Hello,

We rent indexing tables, feeders and geared axes to factories. We need an industrial AC servo motor for them: 7 kW at 2,000 rpm, 200 V class, 4,000 a year. A unit changes hands every few weeks. It is hoisted, knocked about, hosed down and run hard by people who never see it again.

It needs 100 N m for 3 s when a table indexes. Pinions and belts load the shaft with up to 2,060 N across its tip and 980 N along it. With both at once at 2,000 rpm, the bearings should last 5,000 h. Our amplifiers give 40 A continuously and 120 A for 3 s. They need absolute position at 17 bits, with turns counted while the power is off; they supply 5 V and a back-up battery. Our axes are level, so no holding brake.

It must fit our machines: 176 mm square flange, pilot 114.3 h7 and 3 high, four 13.5 holes on a 200 circle. The shaft is plain, 35 +0.010/0, 75 usable, with its tip 79 from the flange. Our cables end in MIL-DTL-5015 plugs, shell 32 with four contacts and shell 20 with 17. Keep the motor within 410 mm overall and 170 mm above the shaft's centre line, caps on, and under 36 kg. It is lifted by our M8 eyebolts (JIS B 1168).

Air is up to 40 °C, with coolant mist and fine dust. We ask for IP65 everywhere but the shaft passage, which faces gearbox oil. Our workshop must be able to take out the position sensor and refit it without matching its angle to the windings again.

An electric-motor works will build it. It has no hand winders, so all winding must be done by machine.

Regards,
Rental fleet engineering

---

**What the ratings ask for**

- Rated torque: 7,000 W / 209.4 rad/s = 33.4 N m. Peak is 100 N m.
- The bearings sit 210 mm apart, centre to centre, and the shaft tip is 98 mm ahead of the front one. The front bearing carries 2,060 × 308/210 = 3,020 N and the rear one 2,060 × 98/210 = 960 N.
- Along the shaft the front bearing takes 980 N plus the 120 N preload of the rear bearing's wave washer.
- The flange, pilot, shaft end and plugs are fixed. The length, the winding, the bearings and the sensor are mine to choose.

**Choices that decide the length**

| Question | Option | Result |
|---|---|---|
| Motor type | Induction, no fan | Carries about half the air-gap shear of a magnet rotor; the 170 mm stack doubles and the motor reaches about 540 mm. Out |
| | Magnet rotor | 371 mm. Chosen |
| Winding | Coils spread over a pole | End turns about 25 mm longer at each end, so about 420 mm. Out |
| | One coil on each tooth | End turns stand 14 mm out. Chosen |
| Front bearing | 6008, about 17 kN | About 1,500 h under the radial load alone. Out |
| | 6308, 90 outside | Cover screws' counterbores reach at least 111 mm with no wall left; no room for a sealed cover in the 114.3 pilot. Out |
| | 6208, 32.5 kN | Chosen |
| Sensor disc | On the motor shaft | Shaft and housing grow apart by 251 × 11.5e-6 × 80 K = 0.23 mm, against a reading gap of 0.3. Out |
| | On its own spindle | Gap stays put. Chosen |

**Torque within 40 and 120 A**

The stator has twelve teeth and the rotor eight poles. Each coil has 8 turns of four 1.7 mm wires in hand, and four coils in series make a phase of 32 turns. With an estimated 4 mWb a pole, the stagger of the magnet rows allowed for, the constant is 1.5 × 4 × 32 × 0.004 × 0.866 × √2 = 0.94 N m/A. Rated torque takes 36 A and peak 106 A. Seven turns would need about 120 A at peak, which leaves the amplifier nothing in hand.

Four wires abreast cannot be laid by machine through a 3.4 mm slot mouth. So each lamination is a chain of twelve teeth on 0.5 mm hinges: the stack opens out, is wound, closes and is welded at its one seam.

Twelve slots and eight poles cog every 15°. Three rows of magnets, each 5° on from the last, cancel most of it. Two moulded combs set the pitch and stagger. A glass-fibre band holds the magnets and leaves 0.7 mm to the stator. The side load bows the shaft by about 0.01 mm there.

**Holding the stator and rotor without keys**

The stack is 0.25 mm larger than the frame's 162 bore. At 180 °C the frame opens 0.6 mm and drops over it. Aluminium outgrows steel, so 0.25 − 162 × 11.5e-6 × 80 = 0.10 mm is left at 100 °C. Where the wall is 6.2 thick that presses with 3.3 MPa; at a friction of 0.15 it still grips with roughly 3,500 N m. At 155 °C nothing is left, which sets the limit on frame temperature.

The rotor core is shrunk on the shaft with 0.05 mm over 70 mm of length. At about 83 MPa and a friction of 0.15 that holds about 3,000 N m.

**Shaft and bearings**

The shaft's nominal stress is highest where 35 steps up to 40: 2,060 × 75 / 4,209 = 37 MPa in bending and 12 MPa in torsion. The circlip groove has nearly as much, 2,060 × 89 / 5,177 = 35 MPa, which its sharp corners may treble. Three times 37 is 111 MPa; C45 bears about 200 in rotating bending, size and surface allowed for, so it stands both.

The front bearing is the fixed one. With both loads, P = 0.56 × 3,020 + 1.7 × 1,100 = 3,560 N, and (32,500/3,560)³ × 10⁶ / 120,000 gives about 6,300 h. A steel retainer draws its outer ring against a shoulder in the front bracket, and the same four M6 screws hold the seal cover on the shoulder's other side. The rear 6206 slides against the wave washer. An O-ring in its seat resists creep.

**Position sensing that survives a refit**

The encoder has its own spindle, a glass disc and a ring-shaped board. An Oldham coupling drives it. The PEEK slider has 0.5 mm at each face, against 0.21 mm of growth. Sprung leaves on its lugs take up the backlash. A dowel lets the encoder base fit in one position only.

The coupling can also be closed half a turn round. With four pole pairs that is two whole electrical turns, so the windings still match, but the machine's zero must be checked.

**Keeping hoses and dust out**

O-rings of 2 mm cord, squeezed by a quarter, close both bracket spigots and the front cover. Bonded seals sit under the cover screws. Nitrile gaskets close the connector box, the encoder cover and both receptacles. Box and cover stand metal on metal, so their 2 mm gaskets always close to 1.5. The lip seal's open side faces the gearbox oil.

**Pieces and how they are made**

| Pieces | Material | Process and what it asks |
|---|---|---|
| Frame | 6063-T6 | Extruded, bored, milled: one section from end to end |
| Brackets, box, encoder cover and base | A380 | Die-cast: draft, even walls, 0.5 mm stock on machined faces |
| Bearing cover | 6061-T6 | Turned from tube |
| Retainer | S235 | Laser-cut from 8 mm plate, tapped |
| Laminations, 340 a motor | M400-50A | Progressive die; 1.36 million a year |
| Insulators, combs | PPS-GF40 | Injection-moulded |
| Slot liners | PET film | Die-cut, folded |
| Shaft; rotor core | C45; S355 | Turned, fits ground |
| Coupling forks | 316 | Moulded metal powder, bore reamed |
| Coupling slider | PEEK | Moulded, two slides |
| Encoder spindle | 303 | Turned, ground |
| Gaskets; label | NBR; PET | Steel-rule die |

Bearings, magnets, seals, receptacles, disc, lamp, photodiode array and screws are bought.

**Leads**

Three 5.5 mm² leads run from terminals behind the coils, through a bushed 24 mm window, to the power receptacle. They are laced to posts outside the rotor's path. The earth lead goes to its own screw inside the box, in a loop, so it is the last to be strained. Six thin wires bow across the encoder board, so that its cover can be lifted off.

**Order of assembly and service**

1. Wind and varnish the stator; drop the hot frame over it.
2. Fit box and power receptacle; solder and lace the leads through the open rear.
3. Build the rotor, balance it, then magnetise. Add retainer, bearings and coupling fork, then front bracket and cover.
4. Guide the rotor in and bolt up the front; bolt on the rear bracket.
5. Fit slider, encoder and cover.

In service, four screws free the encoder cover and three the encoder. The rear bearing comes off over the 29 mm coupling fork.

**Check against the brief**

| Target | Verdict |
|---|---|
| 7 kW at 2,000 rpm in 40 °C air | 36 A of 40 by calculation; the winding generates 0.94 × 209.4 / √3 = 114 V between lines, and the inductive drop on top is to be worked out against 200 V; temperature to be tested |
| 100 N m for 3 s | 106 A of 120 by calculation, but saturation of the teeth is left out and must be worked out before release; to be tested, also at the contacts, rated 80 A steady |
| 2,060 N and 980 N, 5,000 h | Met: about 6,300 h at the front bearing, the worse one |
| 17 bits, turns kept when off | Disc, lamp and photodiode array provided; the board's other circuits are still to be drawn; accuracy, turn counting and battery life to be tested |
| Flange, pilot, holes, shaft, plugs | Met: 176 square; 114.29, 3 high; 13.5 on 200; 35.005, 75 usable, tip at 79; shells 32 and 20 with 4 and 17 contacts |
| 410 mm long | Met: 371 |
| 170 mm above centre line | Met: 151 with the cap |
| 36 kg | Met: 32 by estimate |
| M8 eyebolts | Met: two threads, 17 deep for a 15 shank; one eye is rated 80 kg, the motor is 32 |
| IP65 but for the shaft | Housing joints sealed; to be tested. Not shown with the plugs off: the push-on dust caps must give way to sealed screw caps |
| Knocks in handling | Not shown; drop test needed, above all on the power receptacle and glass disc |
| Sensor refit | Met; check the machine's zero |
| Machine winding | Met |
| 4,000 a year | Suits the dies and moulds chosen |

Trade-offs, the second still open:

- The phase leads have no slack, so the power receptacle cannot be laid aside until they are unsoldered.
- The windings have no thermostat. Either the buyer confirms that the amplifier's overload trip can be set to this motor's heating, or a thermostat must go into the end turns, wired to spare signal contacts.
- The encoder board may reach 90 to 100 °C, so its parts must be rated for 125 °C.
- With no brake, this motor must not go on a hanging axis.

design.py (build123d, millimetres) builds the pieces and their assembly, and ends with product, the parts list, where each made piece names the folder of its shop programs. Its other words: bodies: what moves as one, the first standing still; joins: how the copies of a body hold; joints: a tree, each at 0 in the pose drawn; cables: drawn only; order: each copy with the way it comes from, and how far; show: about six seconds of the product at work; stands: false if it is held, hung or bolted down; mounted: what a wall, door or bench holds; in_place: wound, tied or threaded where it sits; yearly: how many are made in a year; spec: the ratings, loads, sizes and flows of such a product; drives: what moves each axis; tools: tool points with their payload. Part 1 of 2:

FILE: design.py
"""Industrial AC servo motor: 7 kW, 2000 rpm, 200 V class, 176 flange, 17-bit absolute encoder, no brake."""

import math

from build123d import *


# Round pieces are built about their own z axis. Stations along the motor count from the flange face, positive toward the shaft's tip.

# ---- Mounting face: 176 servo flange, 4 x M12 on 200, pilot 114.3 h7
FLANGE, FLANGE_T, FLANGE_CLIP = 176, 18, 14
HALF = FLANGE / 2
MOUNT_PCD, MOUNT_HOLE = 200, 13.5
FLANGE_RIM, MOUNT_BOSS_D = 3, 22  # behind the flange
PILOT_D, PILOT_H = 114.29, 3
STOCK = 0.5  # machining stock on die castings
DRAFT_OUT, DRAFT_IN, DRAFT_DEEP = 1.2, 3, 2  # degrees
LEAD_IN, CAST_R = 0.5, 0.8  # chamfers on fits, and blends inside castings

# ---- Frame
FRAME_FRONT, FRAME_L = -19.5, 224
FRAME_REAR = FRAME_FRONT - FRAME_L
CROWN, SHOULDER = 28, 86  # each face is flat to CROWN from its middle, and falls to SHOULDER at its edge
RELIEF, RELIEF_R, EDGE_R = 57, 16, 2  # the corners are relieved for the mounting bolts
TOP_GROOVES, TOP_GROOVE_W, TOP_GROOVE_DEEP = (33.5, 41.5, 49.5), 3.5, 1.8  # the underside has the same
SIDE_GROOVES, SIDE_GROOVE_W, SIDE_GROOVE_DEEP = (27, 35.5), 4, 2.5
BORE_D, EXTRUDED_BORE_D, BORE_LEAD_IN = 162, 159, 0.8  # one bore takes the stator and both spigots
BOLT_AT, BOLT_D, BOLT_L, BOLT_HOLE, BOLT_TAP = (45.5, 80), 8, 25, 9, 18
BOLT_POCKET_W, BOLT_POCKET_DEEP = 17, 11
DOWEL_AT, DOWEL_D, DOWEL_L, DOWEL_BOSS_D = (77.5, 47), 4, 10, 7  # clocks each bracket
EYE_X, EYE_Y, EYE_D, EYE_TAP, EYE_SINK_D, EYE_SPOT_D, EYE_SPOT_DEEP = -146.5, 79, 8, 17, 9, 18, 0.8  # for M8 lifting eyes to JIS B 1168: shank 15, collar 16
WINDOW_X, WINDOW_D, BUSH_WALL, BUSH_L = -225, 24, 1, 7  # a bushed window for the phase leads
LABEL_X, LABEL_DROP, LABEL_W, LABEL_H, LABEL_T = -130.5, 1.5, 28, 25, 0.2

# ---- Bracket spigots and their O-rings
SPIGOT_D, SPIGOT_BORE_D, SPIGOT_L = BORE_D - 0.07, 154.5, 6
ORING_D, ORING_CORD = 159, 2  # squeezed by a quarter
GROOVE_W, GROOVE_FROM = 2.65, 1.5
RIBS, RIB_T = 8, 3

# ---- Front bearing, cover and seal
FRONT_BEARING = (40, 80, 18)  # 6208: bore, outside, width
FRONT_BEARING_AT = -10  # its front face
FRONT_BEARING_REAR = FRONT_BEARING_AT - FRONT_BEARING[2]
CLAMP_GAP = 0.4  # the hub ends so far short of the bearing, so that the retainer bears on the outer ring alone
HUB_END = FRONT_BEARING_REAR + CLAMP_GAP
SHOULDER_BORE_D = 70  # the retainer draws the outer ring against this shoulder in the bracket, which the cover backs
COVER_D, COVER_SEAT, COVER_ORING_D = 110, -8, 107
COVER_PCD, COVER_SCREW_D, COVER_SCREW_L, COVER_HOLE = 90, 6, 30, 6.4
COVER_CBORE_D, COVER_CBORE_DEEP = 14.5, 8
BONDED_SEAL = (6.7, 11, 1)  # under each screw's head: bore, outside, thickness
SEAL_D, SEAL_W, SEAL_LIP_D = 60, 8, 54  # oil seal 40 x 60 x 8
RETAINER_D, RETAINER_BORE_D, RETAINER_T = 104, 70, 8
FRONT_WALL, FRONT_HUB_D, FRONT_BOSS_D, FRONT_RIB_TO = 4.5, 91, 12, -17

# ---- Rear bracket and bearing; its z counts rearward from its outer face
REAR_T, REAR_PROUD, PAD_H = 9, 0.5, 0.5  # the encoder stands on a machined pad
REAR_FACE = FRAME_REAR - REAR_T
REAR_BEARING = (30, 62, 16)  # 6206
REAR_BEARING_AT = -221  # its front face
WAVE_D, WAVE_BORE_D, WAVE_T, WAVE_H = 61.6, 52.3, 0.7, 2.8  # its height as fitted
WAVE_PRESS = 0.3  # it is drawn so much higher than its room; free, it is 5.5 high
REAR_HUB_END = REAR_FACE - REAR_BEARING_AT
REAR_SHOULDER = REAR_HUB_END + REAR_BEARING[2] + WAVE_H
CREEP_GROOVE_DEEP = 1.7  # an O-ring in the seat lets the outer ring slide but not creep round
CREEP_RING_AT = REAR_HUB_END + REAR_BEARING[2] / 2
REAR_WALL, REAR_HUB_D, REAR_HOLE_D, REAR_WELL_D, REAR_BOSS_D, REAR_RIB_TO = 4.5, 73, 52, 60, 8, -13

# ---- Stator: 12 teeth, one coil on each
TEETH = 12
TOOTH_STEP = 360 / TEETH
SHEETS, SHEET_T = 340, 0.5
STACK_FRONT, STACK_L = -38, SHEETS * SHEET_T
STACK_REAR = STACK_FRONT - STACK_L
STATOR_D, STATOR_BORE_D = BORE_D + 0.25, 112  # shrink fit: 0.1 is left with the frame at 100 C, and none only at 155 C
HINGE_W, HINGE_HOLE_D, SHEARED_W = 0.5, 1.2, 0.01  # the teeth hang together by thin hinges; the sheared lines between them have no real width
TOOTH_W, TIP_AT, YOKE_AT, SLOT_MOUTH, MOUTH_AT = 14, 58.5, 71.5, 3.4, 58
PEG_AT, PEG_W, PEG_L, WELD_GROOVE = 75.5, 3, 3, 1.2
LINER_T, LINER_OVER, LINER_R, LINER_LIP = 0.25, 2, 0.75, 8
FLAP_TO, FLAP_OVER, FLAP_PLAY, FLAP_STEP_AT = 58, 6.5, 0.05, 9  # each liner folds back between the coils, and reaches out between their end turns
SADDLE_H, CHEEK_T, INNER_CHEEK, OUTER_CHEEK = 3, 2, (25, 12), (34, 14.5)  # cheeks: width, height
FOOT_TO, FOOT_W, FOOT_T, MOULD_DRAFT = 77.5, 26, 2, 0.75
TIE_POST_W, TIE_POST_H = 4, 26
PIN_AT, PIN_D, PIN_L, PIN_POINT, PIN_BOSS_D, PIN_BOSS_H = (74.4, 7), 3, 24, 0.3, 5.7, 7
PIN_HOLE_D = PIN_D - 0.03  # the terminal's knurl bites in it
COIL_FROM, COIL_TO, COIL_GAP, COIL_WIRE_D, STRANDS = 59.2, 71.1, 0.6, 1.7, 4  # 8 turns of four wires in hand
LOOP_D = PIN_D + 0.06 + 2 * COIL_WIRE_D  # the wires lie side by side round a terminal, one deep, and 3 from the frame

# ---- Rotor: 8 poles in three staggered rows
POLES, ROWS, ROW_STAGGER = 8, 3, 5
CORE_D, CORE_BORE_D, CORE_RECESS_D, CORE_RECESS_DEEP = 102, 48, 76, 50
MAGNET_T, MAGNET_EDGE_T, MAGNET_ARC, MAGNET_CROWN_ARC, GLUE = 4, 1.5, 40, 14, 0.05
CORE_LIP_D, CORE_LIP_L = 104, 1  # the first row of magnets stops on this lip
COMB_T, FINGER_L, FINGER_H, FINGER_PLAY = 2, 5, 1.5, 0.1  # the combs between the rows set the poles' pitch and stagger
MAGNET_L = (STACK_L - CORE_LIP_L - (ROWS - 1) * COMB_T) / ROWS
BAND_T = 0.3

# ---- Shaft
SHAFT_D, SHAFT_TIP, SHAFT_USABLE = 35.005, 79, 75  # 35 +0.010/0, plain
BEARING_FIT, SHRINK_FIT, PRESS_FIT = 0.01, 0.05, 0.035  # interference on the diameter
SHAFT_BODY_D, COLLAR_D, COLLAR_L, ABUTMENT_D, ABUTMENT_L = 47, 54, 8, 38, 20
CLIP_GROOVE_D, CLIP_GROOVE_W, CLIP_T = 37.5, 1.85, 1.75  # DIN 471, 40 x 1.75
UNDERCUT_W, UNDERCUT_DEEP = 2, 0.3  # run-out for the grinding wheel
CENTRE_D = 6  # 60 degree centre hole
FORK_SEAT = REAR_BEARING_AT - REAR_BEARING[2] - 1

# ---- Connector box; its origin is on its seat in the frame, under the power receptacle
GASKET_T, GASKET_GAP, GASKET_PLAY = 1, 0.8, 0.6  # as cut, as squeezed, and round a receptacle's body
BAND_GASKET_T, BAND_GASKET_GAP = 2, 1.5  # the bands under box and cover, as cut and as squeezed
GASKET_W, GASKET_ROOM = 3.2, 0.8  # their width, and the room that they spread into
BOX_X, BOX_SEAT_DEEP = -212, 0.5  # box and gasket lie in a shallow milled seat
BOX_SEAT = HALF - BOX_SEAT_DEEP
BOX_REAR, BOX_FRONT, BOX_TOP_FRONT, BOX_W, BOX_H, BOX_BULGE = -30, 40, 30.5, 58.5, 36, 2
BOX_WALL, BOX_ROOF, BOX_MOUTH_D, BOX_BOSS_R, BOX_BOSS_H = 3.5, 4, 47, 4, 14
BOX_SCREW_AT, BOX_LUG_T, BOX_LUG_FROM, BOX_CHEEK = (7, 16.8), 5.5, 13, 12.5  # reached through the mouth
EARTH_AT, EARTH_D = (29, 16.5), 5
LUG_L, LUG_W, LUG_T, LUG_TUBE_D, LUG_BORE_D, LUG_BARREL = 23, 9.5, 1.7, 5.5, 4.2, 8

# ---- Receptacles to MIL-DTL-5015, box mounting: shell 32 for power, shell 20 for the encoder
POWER = dict(flange=57, t=3.2, pitch=44.45, hole=4.4, thread=50.8, high=22.2, body=45.5, under=8, cup=8, pin=5.7, cup_d=7.5, wire=4.4)
SIGNAL = dict(flange=38, t=2.5, pitch=29.4, hole=3.2, thread=31.75, high=18.5, body=28, under=8, cup=4, pin=1.6, cup_d=2.6, wire=1.4)
POWER_PINS = [(8.5, 8.5), (-8.5, 8.5), (-8.5, -8.5), (8.5, -8.5)]  # U, V, W, earth
SIGNAL_PINS = [(r * math.cos(2 * math.pi * k / n), r * math.sin(2 * math.pi * k / n)) for r, n in ((10, 12), (4.5, 5)) for k in range(n)]
POWER_CAP, SIGNAL_CAP, CAP_WALL = (56, 13.5), (38, 13), 0.9  # brim, height
CAP_PIP_D, CAP_PIP_H = 4, 0.2  # the gate's mark in the middle of each cap

# ---- Encoder; z counts rearward from the rear bracket's outer face
FORK_D = REAR_BEARING[0] - 1  # the rear bearing comes off over the fork, which keeps its angle to the magnets
FORK_BORE_D, FORK_HUB_D, FORK_H, FORK_T, FORK_SLOT_W, FORK_SLOT_FROM, FORK_LEAD_IN = 8, 12.5, 5, 4, 4, 6.5, 0.3
SLIDER_T, SLIDER_HOLE_D, SLIDER_LUG_AT, SLIDER_LUG_L, SLIDER_LUG_H = 1.5, 10, 11.25, 4.5, 4.5
POST_W, LEAF_T, LEAF_RELIEF, BEAD_AT, BEAD_W, SLIDER_PINCH = 1.8, 0.8, 0.1, 3.9, 0.4, 0.15  # each lug is a stiff post and a leaf, drawn free; the slot bends it back by the pinch, and its bead presses with 3 N
POST_LAND_FROM = 1.7  # from here to its tip a post bears on the slot, opposite the bead, and has no draft
BASE_D, BASE_SEAT, BASE_T, BASE_PCD, BASE_HUB_D = 76, -2, 4, 68, 26
SPINDLE_BEARING, SPACER_L, SPACER_BORE_D, BASE_LIP_D, BASE_LIP_T = (10, 19, 5), 4, 16.8, 17, 1.5  # 6800
SMALL_WAVE_D, SMALL_WAVE_BORE_D, SMALL_WAVE_T, SMALL_WAVE_H = 18.8, 16, 0.2, 1  # it preloads the two bearings with 10 N; its height as fitted, 1.6 free
BASE_BORE_END = BASE_SEAT + 2 * SPINDLE_BEARING[2] + SPACER_L + SMALL_WAVE_H
SPINDLE_COLLAR_D, PLATTER_D, PLATTER_T, DISC_AT = 12.5, 24, 2, 17.5  # the disc's tracks run 0.3 under the mask
DISC_D, DISC_BORE_D, DISC_T, TRACK_R = 44, 10, 1.1, 18.5
LAMP_SEAT, LAMP_BOSS_D, LAMP_BOSS_H, LAMP_HOLE_D, LAMP_SLOT_W = 9, 10.5, 12, 5.5, 3.8
MASK_T, ARRAY_SIZE = 1.1, (5.6, 3.3, 1.5)
BOARD_AT, BOARD_D, BOARD_HOLE_D, BOARD_T, BOARD_SCREW_HOLE = 21.5, 60, 12, 1.6, 2.7
POST_PCD, POST_D, POST_START, BASE_SCREW_START = 52, 6, 60, 30
BASE_DOWEL_AT = (0, BASE_PCD / 2)  # the encoder fits in one position only, so its stored angle holds after a refit
HEADER_Y, HEADER_SIZE, HEADER_PITCH, HEADER_WAYS, PLUG_H, CRIMP_DEEP = -19, (16, 5, 6.5), 2, 6, 6.5, 2
LAMP_PAD_R, LAMP_PITCH = 27.5, 2.54
HOOD_H, HOOD_D, HOOD_WALL, HOOD_EDGE_R = 39.5, 88, 3, 5  # the encoder cover
HOOD_FLANGE, HOOD_CLIP, HOOD_FLANGE_T, HOOD_PCD, HOOD_TAB_W = 98, 17, 6, 104, 49
TOWER_W, TOWER_TO, TOWER_WALL, TOWER_R, SIGNAL_AT, TOWER_HOLE_D = 44, 58.5, 7, 2.5, 20, 28.6

# ---- Wiring
LEAD_D, WIRE_D = 4.2, 1  # 5.5 mm2 and 0.2 mm2, fluoropolymer insulation
LEVELS, JUMPER_R, LEAD_R = (-224.6, -228.8, -233), 68, 62  # each phase runs round at a level of its own


# ---------------------------------------------------------------- sketches and profiles

def chamfered(points):
    """A profile of (r, z) points; a third number cuts that corner off by so much."""
    out = []
    for k, (r, z, *cut) in enumerate(points):
        for other in (points[k - 1], points[(k + 1) % len(points)]) if cut else ():
            share = cut[0] / math.dist((r, z), other[:2])
            out.append((r + (other[0] - r) * share, z + (other[1] - z) * share))
        if not cut:
            out.append((r, z))
    return out


def half_section(points):
    """The face that is revolved about z."""
    return Face(Wire.make_polygon([(r, 0, z) for r, z in chamfered(points)]))


def turned_by(point, degrees):
    a = math.radians(degrees)
    return point[0] * math.cos(a) - point[1] * math.sin(a), point[0] * math.sin(a) + point[1] * math.cos(a)


def ring_of(point, count, start=0):
    return [turned_by(point, start + 360 * k / count) for k in range(count)]


def corners(x, y):
    return [(x, y), (-x, y), (-x, -y), (x, -y)]


def lean(height, degrees=DRAFT_IN):
    """How far a drafted wall moves over its height."""
    return abs(height) * math.tan(math.radians(degrees))


def rounded_outline(points):
    """A face from (x, y) corners; a third number rounds that corner."""
    edges, ends = [], []
    for k, (x, y, *radius) in enumerate(points):
        here = Vector(x, y)
        back, on = ((Vector(*p[:2]) - here).normalized() for p in (points[k - 1], points[(k + 1) % len(points)]))
        half = math.radians(back.get_angle(on)) / 2
        run = radius[0] / math.tan(half) if radius else 0
        ends.append((here + back * run, here + on * run))
        if radius:
            crest = here + (back + on).normalized() * (radius[0] / math.sin(half) - radius[0])
            edges.append(Edge.make_three_point_arc(ends[-1][0], crest, ends[-1][1]))
    edges += [Edge.make_line(a[1], b[0]) for a, b in zip(ends, ends[1:] + ends[:1]) if (a[1] - b[0]).length > 1e-6]
    face = Face(Wire(edges))
    return face if face.normal_at().Z > 0 else -face


def at_height(z, face):
    return face.moved(Location((0, 0, z)))


def octagon(across, clip):
    return [p for a in (0, 90, 180, 270) for p in (turned_by((across / 2, across / 2 - clip), a), turned_by((across / 2 - clip, across / 2), a))]


def body_outline(proud=0, grooved=False):
    """Corners of the body's section: four crowned faces between four relieved corners."""
    def height(s):
        return HALF - (HALF - SHOULDER - proud) * max(abs(s) - CROWN, 0) / (RELIEF + proud - CROWN)

    points = []
    for angle in (0, 90, 180, 270):
        places, wide, deep = (TOP_GROOVES, TOP_GROOVE_W, TOP_GROOVE_DEEP) if angle % 180 else (SIDE_GROOVES, SIDE_GROOVE_W, SIDE_GROOVE_DEEP)
        half = [] if grooved and places[0] - wide / 2 < CROWN else [(HALF, CROWN)]
        for s in places if grooved else ():
            near, far = s - wide / 2, s + wide / 2
            half += [(height(near), near, 0.5), (height(s) - deep, near, 0.5), (height(s) - deep, far, 0.5), (height(far), far, 0.5)]
        half.append((SHOULDER + proud, RELIEF + proud, EDGE_R))
        side = [(x, -y, *r) for x, y, *r in half[::-1]] + half + [(RELIEF + proud, RELIEF + proud, RELIEF_R)]
        points += [(*turned_by(p, angle), *p[2:]) for p in side]
    return points


def slot_outline():
    """Corners of the stator slot that lies on the x axis, from inside the bore."""
    half = [(STATOR_BORE_D / 2 - 1, -SLOT_MOUTH / 2), (MOUTH_AT, -SLOT_MOUTH / 2), turned_by((TIP_AT, TOOTH_W / 2), -TOOTH_STEP / 2), turned_by((YOKE_AT, TOOTH_W / 2), -TOOTH_STEP / 2)]
    return half + [(YOKE_AT / math.cos(math.radians(TOOTH_STEP / 2)), 0)] + [(x, -y) for x, y in half[::-1]]


def hood_flange_outline(top=TOWER_TO):
    flange = [(x, y, 5) for x, y in octagon(HOOD_FLANGE, HOOD_CLIP)]
    return flange[:2] + [(HOOD_TAB_W / 2, HOOD_FLANGE / 2, 2), (HOOD_TAB_W / 2, top, 2), (-HOOD_TAB_W / 2, top, 2), (-HOOD_TAB_W / 2, HOOD_FLANGE / 2, 2)] + flange[2:]


def hood_room_outline(grow=0):
    """The room in the encoder cover's drum and tower, at its rim and so much larger all round."""
    r, side, top = HOOD_D / 2 - HOOD_WALL + grow, TOWER_W / 2 - HOOD_WALL + grow, TOWER_TO - TOWER_WALL + grow
    start = math.degrees(math.acos(side / r))
    step = (180 + 2 * start) / 4
    drum = [(*turned_by((r / math.cos(math.radians(step / 2)), 0), 180 - start + step * (k + 0.5)), r) for k in range(4)]
    return [(side, top, TOWER_R + grow), (-side, top, TOWER_R + grow), turned_by((r, 0), 180 - start), *drum, turned_by((r, 0), start)]


def box_room_outline():
    """The room in the connector box, between the cheeks that carry its screws."""
    side = BOX_W / 2 - BOX_WALL
    half = [(BOX_FRONT - BOX_WALL, side, 2.5), (BOX_CHEEK, side, 2.5), (BOX_CHEEK, BOX_LUG_FROM, 2.5), (-BOX_CHEEK, BOX_LUG_FROM, 2.5), (-BOX_CHEEK, side, 2.5), (BOX_REAR + BOX_WALL, side, 2.5)]
    return half + [(x, -y, r) for x, y, r in half[::-1]]


def box_outline(inset, radius):
    return [(x, y, radius) for x, y in ((BOX_FRONT - inset, BOX_W / 2 - inset), (BOX_REAR + inset, BOX_W / 2 - inset), (BOX_REAR + inset, inset - BOX_W / 2), (BOX_FRONT - inset, inset - BOX_W / 2))]


def spigot_profile(face):
    """A bracket's spigot with its O-ring groove, from its end to the face that seats on the frame."""
    r, root, groove = SPIGOT_D / 2, ORING_D / 2, face - GROOVE_FROM
    return [(r, face - SPIGOT_L, LEAD_IN), (r, groove - GROOVE_W), (root, groove - GROOVE_W), (root, groove), (r, groove), (r, face)]


def undercut(r, shoulder, way):
    """A grinding run-out at a shoulder; the seat lies on the side that way points to."""
    points = [(r, shoulder + way * UNDERCUT_W), (r - UNDERCUT_DEEP, shoulder + way * UNDERCUT_W), (r - UNDERCUT_DEEP, shoulder)]
    return points[::way]


MOUNT_HOLES = ring_of((MOUNT_PCD / 2, 0), 4, 45)
BOLTS = ring_of(BOLT_AT, 4)
BOLT_POCKETS = [Location(point, 90 + 90 * k) * Pos(BOLT_POCKET_W / 2, 0) for k, point in enumerate(BOLTS)]
REAR_BOLTS = [(-x, y) for x, y in BOLTS]  # the same four lines, seen from behind
REAR_DOWEL_AT = (-DOWEL_AT[0], DOWEL_AT[1])
COVER_SCREWS = ring_of((COVER_PCD / 2, 0), 4, 45)
BOX_SCREWS = corners(*BOX_SCREW_AT)
POWER_SCREWS = corners(POWER["pitch"] / 2, POWER["pitch"] / 2)
SIGNAL_SCREWS = corners(SIGNAL["pitch"] / 2, SIGNAL["pitch"] / 2)
HOOD_SCREWS = ring_of((HOOD_PCD / 2, 0), 4, 45)
BASE_SCREWS = ring_of((BASE_PCD / 2, 0), 3, BASE_SCREW_START)
POSTS = ring_of((POST_PCD / 2, 0), 3, POST_START)
TAP_DRILL = {2.5: 2.05, 3: 2.5, 4: 3.3, 5: 4.2, 6: 5, 8: 6.8}
PITCH = {2.5: 0.45, 3: 0.5, 4: 0.7, 5: 0.8, 6: 1, 8: 1.25}
CLEARANCE = {3: 3.4, 4: 4.5}
POWER_TAP, HOOD_TAP, BASE_TAP, POST_TAP, SIGNAL_TAP = 9.5, 8, 6.5, 5.5, 4.5  # thread depths
WASHERS = {2.5: 0.6, 3: 1, 4: 1.6, 5: 1.3}  # how high a small screw's captive washers stand
SCREW_M4, BASE_SCREW, SIGNAL_SCREW, BOARD_SCREW, EARTH_SCREW = (4, 14), (3, 10), (3, 8), (2.5, 6), (EARTH_D, 10)  # diameter, length
DOWEL_DEEP = DOWEL_L / 2 + 1


def drilled_depth(size, thread):
    return thread + 2.5 * PITCH[size]


def tapped_hole(size, thread):
    """A blind tapped hole under z = 0: the thread at its major diameter, then the tap drill and its point."""
    r, deep = TAP_DRILL[size] / 2, drilled_depth(size, thread)
    return Solid.revolve(half_section([(0, 0), (size / 2, 0), (size / 2, -thread), (r, -thread), (r, -deep), (0, -deep - r * math.tan(math.radians(20)))]), 360, Axis.Z)


def dowel_hole(d):
    return Solid.revolve(half_section([(0, 0), (d / 2, 0), (d / 2, -DOWEL_DEEP), (d / 2 - 0.1, -DOWEL_DEEP), (d / 2 - 0.1, -DOWEL_DEEP - 1), (0, -DOWEL_DEEP - 1.7)]), 360, Axis.Z)


def cored_hole(d, low, parting, high):
    """A hole as it is cast, to be drilled to d: two tapered pins that meet on the parting plane."""
    r = d / 2 - 0.25
    waist = r - lean(max(parting - low, high - parting), DRAFT_DEEP)
    ends = [(waist + lean(z - parting, DRAFT_DEEP), z) for z in sorted({low, parting, high})]
    return Solid.revolve(half_section([(0, low), *ends, (0, high)]), 360, Axis.Z)


def inside_corners(part):
    """The sharp hollow edges of a casting."""
    sides = {}
    for face in part.faces():
        for edge in face.edges():
            sides.setdefault(edge, []).append(face.normal_at(edge @ 0.5))
    return ShapeList(edge for edge, (a, *b) in sides.items() if b and a.get_angle(b[0]) > 50 and a.cross(b[0]).dot(edge % 0.5) < 0)


def facing(z, way=1):
    """The plane of a face at z that looks along +z or -z."""
    return Plane((0, 0, z), x_dir=(1, 0, 0), z_dir=(0, 0, way))


def on_face(points, z, way=1):
    return [Location(Plane((x, y, z), x_dir=(1, 0, 0), z_dir=(0, 0, way))) for x, y in points]


def on_top(points, height):
    """Places on a face that looks up, from (across, along) points."""
    return [Location(Plane((x, height, z), x_dir=(1, 0, 0), z_dir=(0, 1, 0))) for x, z in points]


STANDING = (Align.CENTER, Align.CENTER, Align.MIN)


# ---------------------------------------------------------------- housing

FRAME_BORE = [(BORE_D / 2, FRAME_FRONT, BORE_LEAD_IN), (BORE_D / 2, FRAME_REAR, BORE_LEAD_IN)]
FRAME_BOX_HOLES = [(y, BOX_X + x) for x, y in BOX_SCREWS]
FRAME_EARTH_HOLE = (EARTH_AT[1], BOX_X + EARTH_AT[0])
FRAME_EYES = [(-EYE_Y, EYE_X), (EYE_Y, EYE_X)]
BOX_GASKET_OUTLINE, BOX_GASKET_HOLE = box_outline(BOX_WALL - GASKET_W, 3), box_outline(BOX_WALL, 2.5)
BOX_SEAT_FACE = Plane((0, BOX_SEAT, BOX_X), x_dir=(0, 0, 1), z_dir=(0, 1, 0)) * rounded_outline(box_outline(BOX_WALL - GASKET_W - GASKET_ROOM / 2, 3 + GASKET_ROOM / 2))


def make_frame():
    with BuildPart() as frame:
        extrude(at_height(FRAME_REAR, rounded_outline(body_outline(grooved=True))), FRAME_L)
        bore = chamfered([(HALF, FRAME_FRONT), *FRAME_BORE, (HALF, FRAME_REAR)])[1:-1]
        revolve(half_section([(0, FRAME_FRONT), *bore, (0, FRAME_REAR)]), Axis.Z, mode=Mode.SUBTRACT)
        for z, way in ((FRAME_FRONT, 1), (FRAME_REAR, -1)):
            with Locations(on_face(BOLTS, z, way)):
                add(tapped_hole(BOLT_D, BOLT_TAP), mode=Mode.SUBTRACT)
            with Locations(on_face([DOWEL_AT], z, way)):
                add(dowel_hole(DOWEL_D - 0.02), mode=Mode.SUBTRACT)
        with Locations(on_top(FRAME_EYES, RELIEF - EYE_SPOT_DEEP)):
            Cylinder(EYE_SPOT_D / 2, 5, align=STANDING, mode=Mode.SUBTRACT)
            add(tapped_hole(EYE_D, EYE_TAP), mode=Mode.SUBTRACT)
            Cone(0, EYE_SINK_D / 2, EYE_SINK_D / 2, align=(Align.CENTER, Align.CENTER, Align.MAX), mode=Mode.SUBTRACT)
        for places, d in (([(0, WINDOW_X)], WINDOW_D), (FRAME_BOX_HOLES, 4), ([FRAME_EARTH_HOLE], EARTH_D)):  # under the box
            with Locations(on_top(places, HALF)):
                Hole(d / 2, 15)
        extrude(BOX_SEAT_FACE, BOX_SEAT_DEEP, mode=Mode.SUBTRACT)
    return frame.part


def flange_pockets():
    """Where the back of the flange is cored out, between its rim, the spigot and the bosses."""
    seat = FRAME_FRONT - STOCK
    deep, ring = -seat - FRONT_WALL, SPIGOT_D / 2 + STOCK + 0.3
    webs = [(MOUNT_HOLES, -MOUNT_BOSS_D, RIB_T), (MOUNT_HOLES, MOUNT_BOSS_D, 0.6 * MOUNT_BOSS_D), (BOLTS, -BOLT_POCKET_W, BOLT_POCKET_W + RIB_T)]
    with BuildPart(mode=Mode.PRIVATE) as pockets:
        extrude(at_height(seat, rounded_outline(octagon(FLANGE - 2 * FLANGE_RIM, FLANGE_CLIP - FLANGE_RIM / 2))), deep, taper=DRAFT_DEEP)
        for places, d in ((MOUNT_HOLES, MOUNT_BOSS_D), ([DOWEL_AT], DOWEL_BOSS_D)):
            with Locations(on_face(places, seat)):
                Cone(d / 2, d / 2 + lean(deep, DRAFT_DEEP), deep, align=STANDING, mode=Mode.SUBTRACT)
        for places, outward, wide in webs:
            with BuildSketch(Plane.XY.offset(seat)):
                with Locations([Location(p, math.degrees(math.atan2(p[1], p[0]))) * Pos(outward / 2, 0) for p in places]):
                    Rectangle(abs(outward), wide)
            extrude(amount=deep, taper=-DRAFT_DEEP, mode=Mode.SUBTRACT)
        with BuildSketch(Plane.XY.offset(seat)):
            with Locations(BOLT_POCKETS):
                SlotCenterToCenter(BOLT_POCKET_W, BOLT_POCKET_W + 2 * FLANGE_RIM)
        extrude(amount=deep, taper=-DRAFT_DEEP, mode=Mode.SUBTRACT)
        with Locations((0, 0, seat)):
            Cone(ring + RIB_T, ring + RIB_T - lean(FRONT_WALL), FRONT_WALL, align=STANDING)  # a shallow groove thins the webs
            Cone(ring, ring + lean(deep, DRAFT_DEEP), deep, align=STANDING, mode=Mode.SUBTRACT)
    return pockets.part


def front_bracket_casting():
    """As it leaves the die, which parts at the back of the flange."""
    back, seat, end, hub, recess = -FLANGE_T, FRAME_FRONT - STOCK, FRAME_FRONT - SPIGOT_L - STOCK, HUB_END - STOCK, COVER_SEAT + STOCK
    inner, bore, step = SPIGOT_BORE_D / 2, FRONT_BEARING[1] / 2 - STOCK, COVER_SEAT - FRONT_WALL
    hole, shoulder = SHOULDER_BORE_D / 2 - STOCK, FRONT_BEARING_AT - STOCK
    with BuildPart() as casting:
        extrude(at_height(back, rounded_outline(octagon(FLANGE, FLANGE_CLIP))), FLANGE_T + STOCK, taper=DRAFT_OUT)
        land = [p for a in (0, 90, 180, 270) for p in (turned_by((HALF, RELIEF + REAR_PROUD), a), (*turned_by((RELIEF + REAR_PROUD,) * 2, a), RELIEF_R), turned_by((RELIEF + REAR_PROUD, HALF), a))]
        extrude(-at_height(back, rounded_outline(land)), back - seat, taper=DRAFT_IN)  # the frame seats on this land
        add(flange_pockets(), mode=Mode.SUBTRACT)
        revolve(half_section([(0, 0), (PILOT_D / 2 + STOCK + 0.2, 0), (PILOT_D / 2 + STOCK, PILOT_H + STOCK), (0, PILOT_H + STOCK)]), Axis.Z)
        revolve(half_section([(0, seat), (SPIGOT_D / 2 + STOCK + 0.2, seat), (SPIGOT_D / 2 + STOCK, end), (0, end)]), Axis.Z)
        revolve(half_section([(0, hub), (0, step), (COVER_D / 2 + FRONT_WALL - 0.5, step, 2), (COVER_D / 2 + FRONT_WALL, -FRONT_WALL, 1),
                              (inner - lean(end + FRONT_WALL, DRAFT_DEEP), -FRONT_WALL, 1), (inner, end), (inner, hub)]), Axis.Z, mode=Mode.SUBTRACT)
        revolve(half_section([(0, step), (FRONT_HUB_D / 2 + 3, step), (FRONT_HUB_D / 2 + lean(hub - step, DRAFT_DEEP), step, 1), (FRONT_HUB_D / 2, hub), (0, hub)]), Axis.Z)
        with Locations(on_face(COVER_SCREWS, hub)):
            Cone(FRONT_BOSS_D / 2, FRONT_BOSS_D / 2 + lean(step - hub + 1, DRAFT_DEEP), step - hub + 1, align=STANDING)
        with BuildSketch(Plane.XY.offset(FRONT_RIB_TO)):
            with PolarLocations((inner + FRONT_HUB_D / 2) / 2, RIBS, 180 / RIBS):
                Rectangle(inner - FRONT_HUB_D / 2 + 1, RIB_T)
        extrude(amount=-FRONT_RIB_TO - FRONT_WALL + 1, taper=-DRAFT_DEEP)
        revolve(half_section([(0, PILOT_H + STOCK), (COVER_D / 2 - STOCK + 0.1, PILOT_H + STOCK), (COVER_D / 2 - STOCK - lean(PILOT_H - COVER_SEAT) + 0.1, recess), (hole + 0.1, recess),
                              (hole - 0.2, shoulder), (bore - 0.6, shoulder), (bore + 0.2, hub), (0, hub)]), Axis.Z, mode=Mode.SUBTRACT)
        with BuildSketch(Plane.XY.offset(-BOLT_POCKET_DEEP)):  # bolt pockets, open to the flange's edge
            with Locations(BOLT_POCKETS):
                SlotCenterToCenter(BOLT_POCKET_W, BOLT_POCKET_W)
        extrude(amount=BOLT_POCKET_DEEP + 1, taper=-DRAFT_IN, mode=Mode.SUBTRACT)
        for places, d, low, high in ((MOUNT_HOLES, MOUNT_HOLE, back, STOCK), (BOLTS, BOLT_HOLE, seat, -BOLT_POCKET_DEEP), (COVER_SCREWS, COVER_HOLE, hub, recess)):
            with Locations(places):
                add(cored_hole(d, low, back, high), mode=Mode.SUBTRACT)
        hollows = [(edge, math.hypot(*tuple(edge @ 0.5)[:2]), (edge @ 0.5).Z) for edge in inside_corners(casting.part)]
        fillet([edge for edge, r, z in hollows if z < STOCK - FRONT_WALL and (r < inner or z > back + STOCK)], CAST_R)
    return casting.part


FAR = 130  # beyond every corner
FRONT_SEAT = FRONT_BEARING[1] / 2 + 0.005  # H6
FRONT_FACE_CUT = [(FAR, 0), (PILOT_D / 2, 0), (PILOT_D / 2, PILOT_H, LEAD_IN), (COVER_D / 2, PILOT_H, LEAD_IN), (COVER_D / 2, COVER_SEAT),
                  (SHOULDER_BORE_D / 2, COVER_SEAT), (SHOULDER_BORE_D / 2, FRONT_BEARING_AT), (FRONT_SEAT, FRONT_BEARING_AT), (FRONT_SEAT, HUB_END, LEAD_IN), (FRONT_HUB_D / 2 + 10, HUB_END)]


def make_front_bracket():
    with BuildPart() as bracket:
        add(front_bracket_casting())
        revolve(half_section([*FRONT_FACE_CUT, (FRONT_HUB_D / 2 + 10, HUB_END - 2), (0, HUB_END - 2), (0, PILOT_H + 2), (FAR, PILOT_H + 2)]), Axis.Z, mode=Mode.SUBTRACT)
        revolve(half_section([(SPIGOT_BORE_D / 2 - 2, FRAME_FRONT - SPIGOT_L), *spigot_profile(FRAME_FRONT), (FAR, FRAME_FRONT), (FAR, HUB_END), (SPIGOT_BORE_D / 2 - 2, HUB_END)]), Axis.Z, mode=Mode.SUBTRACT)
        for places, d in ((MOUNT_HOLES, MOUNT_HOLE), (BOLTS, BOLT_HOLE), (COVER_SCREWS, COVER_HOLE)):
            with Locations(places):
                Hole(d / 2)
        with Locations(on_face([DOWEL_AT], FRAME_FRONT, -1)):
            add(dowel_hole(DOWEL_D + 0.1), mode=Mode.SUBTRACT)
    return bracket.part


SEAL_SEAT = PILOT_H - SEAL_W
COVER_PROFILE = [(COVER_D / 2 - 0.05, PILOT_H, 0.3), (COVER_D / 2 - 0.05, COVER_SEAT, LEAD_IN),
                 (SHOULDER_BORE_D / 2, COVER_SEAT), (SHOULDER_BORE_D / 2, SEAL_SEAT - 2), (SEAL_LIP_D / 2, SEAL_SEAT - 2), (SEAL_LIP_D / 2, SEAL_SEAT), (SEAL_D / 2, SEAL_SEAT), (SEAL_D / 2, PILOT_H, 0.8)]


def make_bearing_cover():
    with BuildPart() as cover:
        revolve(half_section(COVER_PROFILE), Axis.Z)
        with Locations((0, 0, COVER_SEAT + GROOVE_FROM)):
            add(tube(COVER_ORING_D, COVER_D, GROOVE_W), mode=Mode.SUBTRACT)
        with Locations(on_face(COVER_SCREWS, PILOT_H)):
            CounterBoreHole(COVER_HOLE / 2, COVER_CBORE_D / 2, COVER_CBORE_DEEP)
    return cover.part


def make_bearing_retainer():
    with BuildPart() as retainer:
        with BuildSketch():
            Circle(RETAINER_D / 2)
            Circle(RETAINER_BORE_D / 2, mode=Mode.SUBTRACT)
        extrude(amount=RETAINER_T)
        with Locations(COVER_SCREWS):
            Hole(COVER_SCREW_D / 2)
    return retainer.part


def rear_bracket_casting():
    """As it leaves the die, which parts at the face that seats on the frame."""
    face, end, hub = -REAR_T - STOCK, -REAR_T - SPIGOT_L - STOCK, REAR_HUB_END - STOCK
    inner, bore, hole, shoulder = SPIGOT_BORE_D / 2, REAR_BEARING[1] / 2 - STOCK, REAR_HOLE_D / 2 - STOCK, REAR_SHOULDER - STOCK
    with BuildPart() as casting:
        extrude(at_height(face, rounded_outline(body_outline(REAR_PROUD))), -face - PAD_H, taper=1.6)
        extrude(at_height(-PAD_H, rounded_outline(hood_flange_outline())), PAD_H + STOCK, taper=DRAFT_IN)
        revolve(half_section([(0, face), (SPIGOT_D / 2 + STOCK + 0.3, face), (SPIGOT_D / 2 + STOCK, end), (0, end)]), Axis.Z)
        revolve(half_section([(0, end), (0, -REAR_WALL), (inner - lean(end + REAR_WALL), -REAR_WALL, 1.5), (inner, end)]), Axis.Z, mode=Mode.SUBTRACT)
        revolve(half_section([(0, -REAR_WALL), (BASE_D / 2 + REAR_WALL - 1, -REAR_WALL), (REAR_HUB_D / 2 + 1, -REAR_WALL - 3.5), (REAR_HUB_D / 2, hub), (0, hub)]), Axis.Z)
        with BuildSketch(Plane.XY.offset(REAR_RIB_TO)):
            with PolarLocations((inner + REAR_HUB_D / 2) / 2, RIBS):
                Rectangle(inner - REAR_HUB_D / 2 + 1, RIB_T)
        extrude(amount=-REAR_RIB_TO - REAR_WALL + 1, taper=-DRAFT_IN)
        with Locations(on_face(HOOD_SCREWS, REAR_RIB_TO)):
            Cone(REAR_BOSS_D / 2, REAR_BOSS_D / 2 + lean(REAR_RIB_TO + REAR_WALL), -REAR_RIB_TO - REAR_WALL, align=STANDING)
        revolve(half_section([(0, STOCK), (BASE_D / 2 - STOCK, STOCK), (BASE_D / 2 - STOCK - 0.3, BASE_SEAT + STOCK), (REAR_WELL_D / 2, BASE_SEAT + STOCK),
                              (REAR_WELL_D / 2 - 0.5, face, 1), (hole - 0.2, face), (hole + 0.1, shoulder), (bore - 0.6, shoulder), (bore + 0.2, hub), (0, hub)]), Axis.Z, mode=Mode.SUBTRACT)
        fillet(inside_corners(casting.part), CAST_R)
    return casting.part


REAR_BORE_CUT = [(REAR_HUB_D / 2 + 2, REAR_HUB_END), (REAR_BEARING[1] / 2 + 0.005, REAR_HUB_END, 0.8), (REAR_BEARING[1] / 2 + 0.005, REAR_SHOULDER), (REAR_HOLE_D / 2, REAR_SHOULDER),
                 (REAR_HOLE_D / 2, BASE_SEAT), (BASE_D / 2, BASE_SEAT), (BASE_D / 2, 0, LEAD_IN), (FAR, 0)]


def make_rear_bracket():
    with BuildPart() as bracket:
        add(rear_bracket_casting())
        revolve(half_section([*REAR_BORE_CUT, (FAR, 2), (0, 2), (0, REAR_HUB_END - 2), (REAR_HUB_D / 2 + 2, REAR_HUB_END - 2)]), Axis.Z, mode=Mode.SUBTRACT)
        end = -REAR_T - SPIGOT_L
        revolve(half_section([(SPIGOT_BORE_D / 2 - 2, end), *spigot_profile(-REAR_T), (FAR, -REAR_T), (FAR, end - 2), (SPIGOT_BORE_D / 2 - 2, end - 2)]), Axis.Z, mode=Mode.SUBTRACT)
        with Locations(REAR_BOLTS):
            Hole(BOLT_HOLE / 2)
        with Locations(on_face([REAR_DOWEL_AT], -REAR_T, -1)):
            add(dowel_hole(DOWEL_D + 0.1), mode=Mode.SUBTRACT)
        with Locations(HOOD_SCREWS):
            add(tapped_hole(4, HOOD_TAP), mode=Mode.SUBTRACT)
        with Locations(on_face(BASE_SCREWS, BASE_SEAT)):
            add(tapped_hole(3, BASE_TAP), mode=Mode.SUBTRACT)
        with Locations(on_face([BASE_DOWEL_AT], BASE_SEAT)):
            add(dowel_hole(DOWEL_D - 0.02), mode=Mode.SUBTRACT)
        with Locations((0, 0, CREEP_RING_AT)):
            Cylinder(REAR_BEARING[1] / 2 + CREEP_GROOVE_DEEP, GROOVE_W, mode=Mode.SUBTRACT)
    return bracket.part


def box_side_view(inset, foot, top):
    """The connector box from the side: an upright back and a front that curves back toward the top."""
    rear, front, brow = BOX_REAR + inset, BOX_FRONT - inset, BOX_TOP_FRONT - inset * 0.7
    with BuildSketch(Plane.XZ, mode=Mode.PRIVATE) as side:
        with BuildLine():
            Polyline((brow, top), (rear + lean(top - foot, 1.7 if inset else 0.9), top), (rear, foot), (front, foot))
            SagittaArc((front, foot), (brow, top), -BOX_BULGE * (0.8 if inset else 1))
        make_face()
    return side.sketch.face()


def box_mouth():
    """The core that forms the mouth, and the tops of the lugs under it."""
    deep = BOX_H + STOCK - BOX_LUG_T
    return Solid.make_cone(BOX_MOUTH_D / 2 - lean(deep, 1.8), BOX_MOUTH_D / 2, deep, facing(BOX_LUG_T))


def connector_box_casting():
    """As it leaves the die, which parts at its foot."""
    foot, top = -STOCK, BOX_H + STOCK
    with BuildPart() as room:
        extrude(at_height(foot, rounded_outline(box_room_outline())), BOX_H - BOX_ROOF - foot, taper=1.8)
        extrude(box_side_view(BOX_WALL - 0.5, foot, BOX_H - BOX_ROOF), BOX_W, both=True, mode=Mode.INTERSECT)
        with BuildSketch(Plane.XY.offset(BOX_H - BOX_BOSS_H)):  # a boss in each corner, for the receptacle's screws
            with GridLocations(POWER["pitch"], POWER["pitch"] + BOX_BOSS_R, 2, 2):
                SlotCenterToCenter(BOX_BOSS_R, 2 * BOX_BOSS_R, rotation=90)
            with Locations((BOX_REAR, 0)):
                with GridLocations(0, POWER["pitch"] + BOX_BOSS_R, 1, 2):
                    Rectangle(-BOX_REAR - POWER["pitch"] / 2, 3 * BOX_BOSS_R - 1, align=(Align.MIN, Align.CENTER))
        extrude(amount=BOX_BOSS_H, taper=-DRAFT_IN, mode=Mode.SUBTRACT)
    with BuildPart() as casting:
        extrude(box_side_view(0, foot, top), BOX_W, both=True)
        with BuildSketch(Plane.YZ):
            with Locations((0, foot)):
                Trapezoid(BOX_W, top - foot, 90 - 0.9, align=(Align.CENTER, Align.MIN))
        extrude(amount=BOX_FRONT + 1, both=True, mode=Mode.INTERSECT)
        fillet(casting.edges().filter_by(lambda e: e.bounding_box().size.Z > BOX_H / 2), 1.2)
        add(room.part, mode=Mode.SUBTRACT)
        add(box_mouth(), mode=Mode.SUBTRACT)
        with Locations(on_face(POWER_SCREWS, top, -1)):  # cored leads for the tap drill
            Cone(1.6, 1.25, 8, align=STANDING, mode=Mode.SUBTRACT)
        fillet(inside_corners(casting.part).filter_by_position(Axis.Z, BOX_H - BOX_BOSS_H - 1, BOX_H), CAST_R)
    return casting.part


BOX_PADS = rounded_outline(corners(BOX_CHEEK - 1, BOX_W / 2 - BOX_WALL - GASKET_ROOM / 2))


def make_connector_box():
    with BuildPart() as box:
        add(connector_box_casting())
        split(bisect_by=Plane.XY, keep=Keep.TOP)
        split(bisect_by=Plane.XY.offset(BOX_H), keep=Keep.BOTTOM)
        with BuildSketch():  # the lugs stand on the frame, and the walls on the gasket
            Rectangle(2 * BOX_W, 2 * BOX_W)
            add(BOX_PADS, mode=Mode.SUBTRACT)
        extrude(amount=BAND_GASKET_GAP, mode=Mode.SUBTRACT)
        with Locations(on_face(BOX_SCREWS, BOX_LUG_T)):
            Hole(CLEARANCE[4] / 2, BOX_LUG_T + 1)
        with Locations(on_face(POWER_SCREWS, BOX_H)):
            add(tapped_hole(4, POWER_TAP), mode=Mode.SUBTRACT)
    return box.part


def make_box_gasket():
    with BuildPart() as gasket:
        with BuildSketch():
            add(rounded_outline(BOX_GASKET_OUTLINE))
            add(rounded_outline(BOX_GASKET_HOLE), mode=Mode.SUBTRACT)
        extrude(amount=BAND_GASKET_T)
    return gasket.part


def receptacle_outline(shell):
    return [(x, y, (shell["flange"] - shell["pitch"]) / 2) for x, y in corners(shell["flange"] / 2, shell["flange"] / 2)]


def receptacle_gasket(shell):
    with BuildPart() as gasket:
        with BuildSketch():
            add(rounded_outline(receptacle_outline(shell)))
            Circle((shell["body"] + GASKET_PLAY) / 2, mode=Mode.SUBTRACT)
            with GridLocations(shell["pitch"], shell["pitch"], 2, 2):
                Circle(shell["hole"] / 2, mode=Mode.SUBTRACT)
        extrude(amount=GASKET_T)
    return gasket.part


def make_power_gasket():
    return receptacle_gasket(POWER)


def make_signal_gasket():
    return receptacle_gasket(SIGNAL)


LABEL_OUTLINE = [(x, y, 1.5) for x, y in corners(LABEL_W / 2, LABEL_H / 2)]


def make_rating_label():
    with BuildPart() as label:
        extrude(rounded_outline(LABEL_OUTLINE), LABEL_T)
    return label.part


# ---------------------------------------------------------------- stator

HINGE_AT = STATOR_D / 2 - HINGE_W - HINGE_HOLE_D / 2
HINGE_HOLES = ring_of((HINGE_AT, 0), TEETH, TOOTH_STEP / 2)[1:]  # the first joint is the seam, cut right through


def make_lamination():
    """A chain of twelve teeth, stamped as a ring so that it closes round. The stack is opened out at its hinges, wound, closed and welded along its seam."""
    with BuildPart() as sheet:
        with BuildSketch():
            Circle(STATOR_D / 2)
            Circle(STATOR_BORE_D / 2, mode=Mode.SUBTRACT)
            with PolarLocations(0, TEETH, TOOTH_STEP / 2):
                add(rounded_outline(slot_outline()), mode=Mode.SUBTRACT)
            with PolarLocations(PEG_AT, TEETH):
                Rectangle(PEG_W, PEG_W, mode=Mode.SUBTRACT)
            with PolarLocations(STATOR_D / 2, TEETH):  # the weld beads lie in these grooves
                RegularPolygon(WELD_GROOVE, 4, mode=Mode.SUBTRACT)
            with Locations(HINGE_HOLES):
                Circle(HINGE_HOLE_D / 2, mode=Mode.SUBTRACT)
            with PolarLocations(YOKE_AT, TEETH, TOOTH_STEP / 2):  # the yoke is sheared from each slot to its hinge
                Rectangle(HINGE_AT - YOKE_AT, SHEARED_W, align=(Align.MIN, Align.CENTER), mode=Mode.SUBTRACT)
            with PolarLocations(STATOR_D / 2, 1, TOOTH_STEP / 2):  # the seam and the groove for its weld
                Rectangle(STATOR_D / 2 - YOKE_AT, SHEARED_W, align=(Align.MAX, Align.CENTER), mode=Mode.SUBTRACT)
                RegularPolygon(WELD_GROOVE, 4, mode=Mode.SUBTRACT)
        extrude(amount=SHEET_T)
    return sheet.part


def liner_path(inset):
    """Round one side of the coil on the x axis, so far from the iron: a lip under it, the tooth's flank, a leg along the yoke, and a flap back along the slot's middle."""
    half, flank, radius, aside = math.radians(TOOTH_STEP / 2), TOOTH_W / 2 + inset, LINER_R - inset, FLAP_PLAY + inset
    fold = (YOKE_AT - inset) * math.tan(half) - aside / math.cos(half)
    return [(TIP_AT + inset, TOOTH_W / 2 + LINER_LIP), (TIP_AT + inset, flank, radius), (YOKE_AT - inset, flank, radius), (YOKE_AT - inset, fold, radius), turned_by((FLAP_TO, -aside), TOOTH_STEP / 2)]


def make_slot_liner():
    """The stack begins at z = 0."""
    with BuildPart() as liner:
        extrude(at_height(-FLAP_OVER, rounded_outline(liner_path(0) + liner_path(LINER_T)[::-1])), STACK_L + 2 * FLAP_OVER)
        for z, way in ((-LINER_OVER, -1), (STACK_L + LINER_OVER, 1)):  # lip and flank stop short of the end turns
            with BuildSketch(Plane.XY.offset(z)):
                Rectangle(YOKE_AT + 1, FLAP_STEP_AT, align=Align.MIN)
                with Locations((TIP_AT - LINER_T, 0)):
                    Rectangle(3 * LINER_T, TOOTH_W / 2 + LINER_LIP + 0.05, align=Align.MIN)
            extrude(amount=way * FLAP_OVER, mode=Mode.SUBTRACT)
    return liner.part


def cheek(foot, size, radius):
    """An insulator's flange: it stands across the tooth, from foot outward, and tapers toward its round top."""
    wide, high = size
    slope = lean(high, MOULD_DRAFT)
    with BuildPart(mode=Mode.PRIVATE) as plate:
        with BuildSketch():
            Rectangle(CHEEK_T, wide, align=(Align.MIN, Align.CENTER))
        extrude(amount=high, taper=MOULD_DRAFT)
        fillet(plate.edges().filter_by(lambda e: abs(e.center().Z - high) < 1e-3 and abs(e.center().Y) > wide / 2 - 2 * slope), radius)
    return plate.part.moved(Location((foot, 0, 0)))

def make_front_insulator():
    with BuildPart() as insulator:
        with BuildSketch(Plane.YZ.offset(TIP_AT - CHEEK_T / 2)) as saddle:
            Trapezoid(TOOTH_W, SADDLE_H, 88, align=(Align.CENTER, Align.MIN))
            fillet(saddle.vertices().group_by(Axis.Y)[-1], SADDLE_H - 0.5)
        extrude(amount=YOKE_AT - TIP_AT + CHEEK_T)
        add(cheek(TIP_AT - CHEEK_T, INNER_CHEEK, 5))
        add(cheek(YOKE_AT, OUTER_CHEEK, 3))
        with BuildSketch():
            with Locations((YOKE_AT + CHEEK_T / 2, 0)):
                Rectangle(FOOT_TO - YOKE_AT - CHEEK_T / 2, FOOT_W, align=(Align.MIN, Align.CENTER))
        extrude(amount=FOOT_T, taper=2)
        with BuildSketch(facing(0, -1)):  # the peg locates it on the stack
            with Locations((PEG_AT, 0)):
                Rectangle(PEG_W - 0.1, PEG_W - 0.1)
        extrude(amount=PEG_L, taper=0.5)
    return insulator.part


PINS = [(PIN_AT[0], -PIN_AT[1]), PIN_AT]


def make_rear_insulator():
    with BuildPart() as insulator:
        add(make_front_insulator())
        with BuildSketch():  # the leads are tied to this post
            with Locations((YOKE_AT + 0.1, 0)):
                Rectangle(CHEEK_T + 1, TIE_POST_W, align=(Align.MIN, Align.CENTER))
        extrude(amount=TIE_POST_H, taper=MOULD_DRAFT)
        with Locations(PINS):
            Cone(PIN_BOSS_D / 2, PIN_BOSS_D / 2 - lean(PIN_BOSS_H, 1), PIN_BOSS_H, align=STANDING)
        with BuildSketch(Plane.XY.offset(PIN_BOSS_H)):  # the coil's ends pass through these notches
            with Locations(PINS):
                Rectangle(PIN_BOSS_D + 2 * CHEEK_T, LOOP_D + 0.5)
        extrude(amount=OUTER_CHEEK[1], taper=-1, mode=Mode.SUBTRACT)
        with Locations(on_face(PINS, PIN_BOSS_H)):
            Hole(PIN_HOLE_D / 2, PIN_BOSS_H - FOOT_T)
    return insulator.part


def make_coil_terminal():
    with BuildPart() as pin:
        revolve(half_section([(0, 0), (PIN_D / 2, 0, PIN_POINT), (PIN_D / 2, PIN_L, PIN_POINT), (0, PIN_L)]), Axis.Z)
    return pin.part


def make_coil():
    """The winding on one tooth, from the stack's rear face at z = 0; both ends are looped round their terminals."""
    inside = TOOTH_W / 2 + LINER_T + 0.03
    with BuildPart() as coil:
        for u in (COIL_FROM, COIL_TO):
            build = u * math.tan(math.radians(TOOTH_STEP / 2)) - COIL_GAP - inside
            with BuildSketch(Plane.YZ.offset(u)):
                with Locations((0, -STACK_L / 2)):
                    RectangleRounded(2 * (inside + build), STACK_L + 2 * (SADDLE_H + build), 2 + build)
        loft(ruled=True)
        with BuildSketch(Plane.YZ.offset(COIL_FROM)):
            with Locations((0, -STACK_L / 2)):
                RectangleRounded(2 * inside, STACK_L + 2 * SADDLE_H, 0.9)
        extrude(amount=COIL_TO - COIL_FROM, mode=Mode.SUBTRACT)
        with BuildSketch(Plane.XY.offset(PIN_BOSS_H)):
            with Locations(PINS):
                Rectangle(PIN_AT[0] - COIL_TO + 5, COIL_WIRE_D, align=(Align.MAX, Align.CENTER))
                Circle(LOOP_D / 2)
                Circle(LOOP_D / 2 - COIL_WIRE_D, mode=Mode.SUBTRACT)
        extrude(amount=STRANDS * COIL_WIRE_D)
    return coil.part


# ---------------------------------------------------------------- rotor

SHOULDER_AT = SHAFT_TIP - SHAFT_USABLE
CORE_SEAT = (STACK_FRONT - CORE_RECESS_DEEP, STACK_REAR + CORE_RECESS_DEEP)
FRONT_JOURNAL, REAR_JOURNAL = (FRONT_BEARING[0] + BEARING_FIT) / 2, (REAR_BEARING[0] + BEARING_FIT) / 2
CORE_JOURNAL, STUB = (CORE_BORE_D + SHRINK_FIT) / 2, (FORK_BORE_D + PRESS_FIT) / 2
SHAFT_END = FORK_SEAT - FORK_H
SHAFT_PROFILE = [
    (0, SHAFT_TIP - CENTRE_D / 2 * math.sqrt(3)), (CENTRE_D / 2, SHAFT_TIP), (SHAFT_D / 2, SHAFT_TIP, 1), (SHAFT_D / 2, SHOULDER_AT, 0.6), (FRONT_JOURNAL, SHOULDER_AT, 1),
    (FRONT_JOURNAL, FRONT_BEARING_AT + CLIP_GROOVE_W), (CLIP_GROOVE_D / 2, FRONT_BEARING_AT + CLIP_GROOVE_W), (CLIP_GROOVE_D / 2, FRONT_BEARING_AT), (FRONT_JOURNAL, FRONT_BEARING_AT),
    *undercut(FRONT_JOURNAL, FRONT_BEARING_REAR, 1), (SHAFT_BODY_D / 2, FRONT_BEARING_REAR, 0.3), (SHAFT_BODY_D / 2, CORE_SEAT[0] + 2), (CORE_JOURNAL, CORE_SEAT[0]),
    *undercut(CORE_JOURNAL, CORE_SEAT[1], 1), (COLLAR_D / 2, CORE_SEAT[1], 0.3), (COLLAR_D / 2, CORE_SEAT[1] - COLLAR_L), (SHAFT_BODY_D / 2, CORE_SEAT[1] - COLLAR_L - 4),
    (SHAFT_BODY_D / 2, REAR_BEARING_AT + ABUTMENT_L + 5), (ABUTMENT_D / 2, REAR_BEARING_AT + ABUTMENT_L), (ABUTMENT_D / 2, REAR_BEARING_AT, 0.3),
    *undercut(REAR_JOURNAL, REAR_BEARING_AT, -1), (REAR_JOURNAL, FORK_SEAT, 0.8), (STUB, FORK_SEAT), (STUB, SHAFT_END, 0.4), (CENTRE_D / 4, SHAFT_END), (0, SHAFT_END + CENTRE_D / 4 * math.sqrt(3))]


def make_shaft():
    with BuildPart() as shaft:
        revolve(half_section(SHAFT_PROFILE), Axis.Z)
    return shaft.part


CORE_HALF = [(CORE_D / 2, STACK_L / 2, LEAD_IN), (CORE_RECESS_D / 2, STACK_L / 2, 1), (CORE_RECESS_D / 2, STACK_L / 2 - CORE_RECESS_DEEP, 3), (CORE_BORE_D / 2, STACK_L / 2 - CORE_RECESS_DEEP, 0.8)]
CORE_LIP = [(CORE_LIP_D / 2, -STACK_L / 2, 0.3), (CORE_LIP_D / 2, CORE_LIP_L - STACK_L / 2), (CORE_D / 2, CORE_LIP_L - STACK_L / 2)]


def make_rotor_core():
    with BuildPart() as core:
        revolve(half_section(CORE_HALF + [(r, -z, c) for r, z, c in CORE_HALF[:0:-1]] + CORE_LIP), Axis.Z)
    return core.part


def make_magnet_comb():
    """A ring between two rows of magnets; its fingers lie between the poles, and those of one side stand a stagger on from the other's."""
    seat = CORE_D / 2 + GLUE
    half = 180 / POLES - MAGNET_ARC / 2 - math.degrees(FINGER_PLAY / seat)
    with BuildPart() as comb:
        add(tube(2 * seat, CORE_D + 2 * MAGNET_T, COMB_T))
        for z, way in ((0, -1), (COMB_T, 1)):
            with BuildSketch(Plane.XY.offset(z)):
                with PolarLocations(0, POLES, 180 / POLES + way * ROW_STAGGER / 2):
                    Polygon((0, 0), turned_by((CORE_D, 0), -half), turned_by((CORE_D, 0), half), align=None)
                Circle(seat + FINGER_H, mode=Mode.INTERSECT)
                Circle(seat, mode=Mode.SUBTRACT)
            extrude(amount=way * FINGER_L, taper=MOULD_DRAFT)
    return comb.part


def make_magnet():
    seat, crown = CORE_D / 2 + GLUE, CORE_D / 2 + MAGNET_T
    with BuildPart() as magnet:
        with BuildSketch():
            with BuildLine():
                top = CenterArc((0, 0), crown, -MAGNET_CROWN_ARC / 2, MAGNET_CROWN_ARC)
                under = CenterArc((0, 0), seat, -MAGNET_ARC / 2, MAGNET_ARC)
                for end, way in ((0, -1), (1, 1)):  # thin edges smooth the field
                    edge = turned_by((seat + MAGNET_EDGE_T, 0), way * MAGNET_ARC / 2)
                    TangentArc(top @ end, edge, tangent=(top % end) * way)
                    Line(edge, under @ end)
            make_face()
        extrude(amount=MAGNET_L)
    return magnet.part


def tube(bore, outside, length):
    with BuildPart() as ring:
        Cylinder(outside / 2, length, align=STANDING)
        Hole(bore / 2)
    return ring.part


def make_magnet_band():
    return tube(CORE_D + 2 * MAGNET_T, CORE_D + 2 * (MAGNET_T + BAND_T), STACK_L)
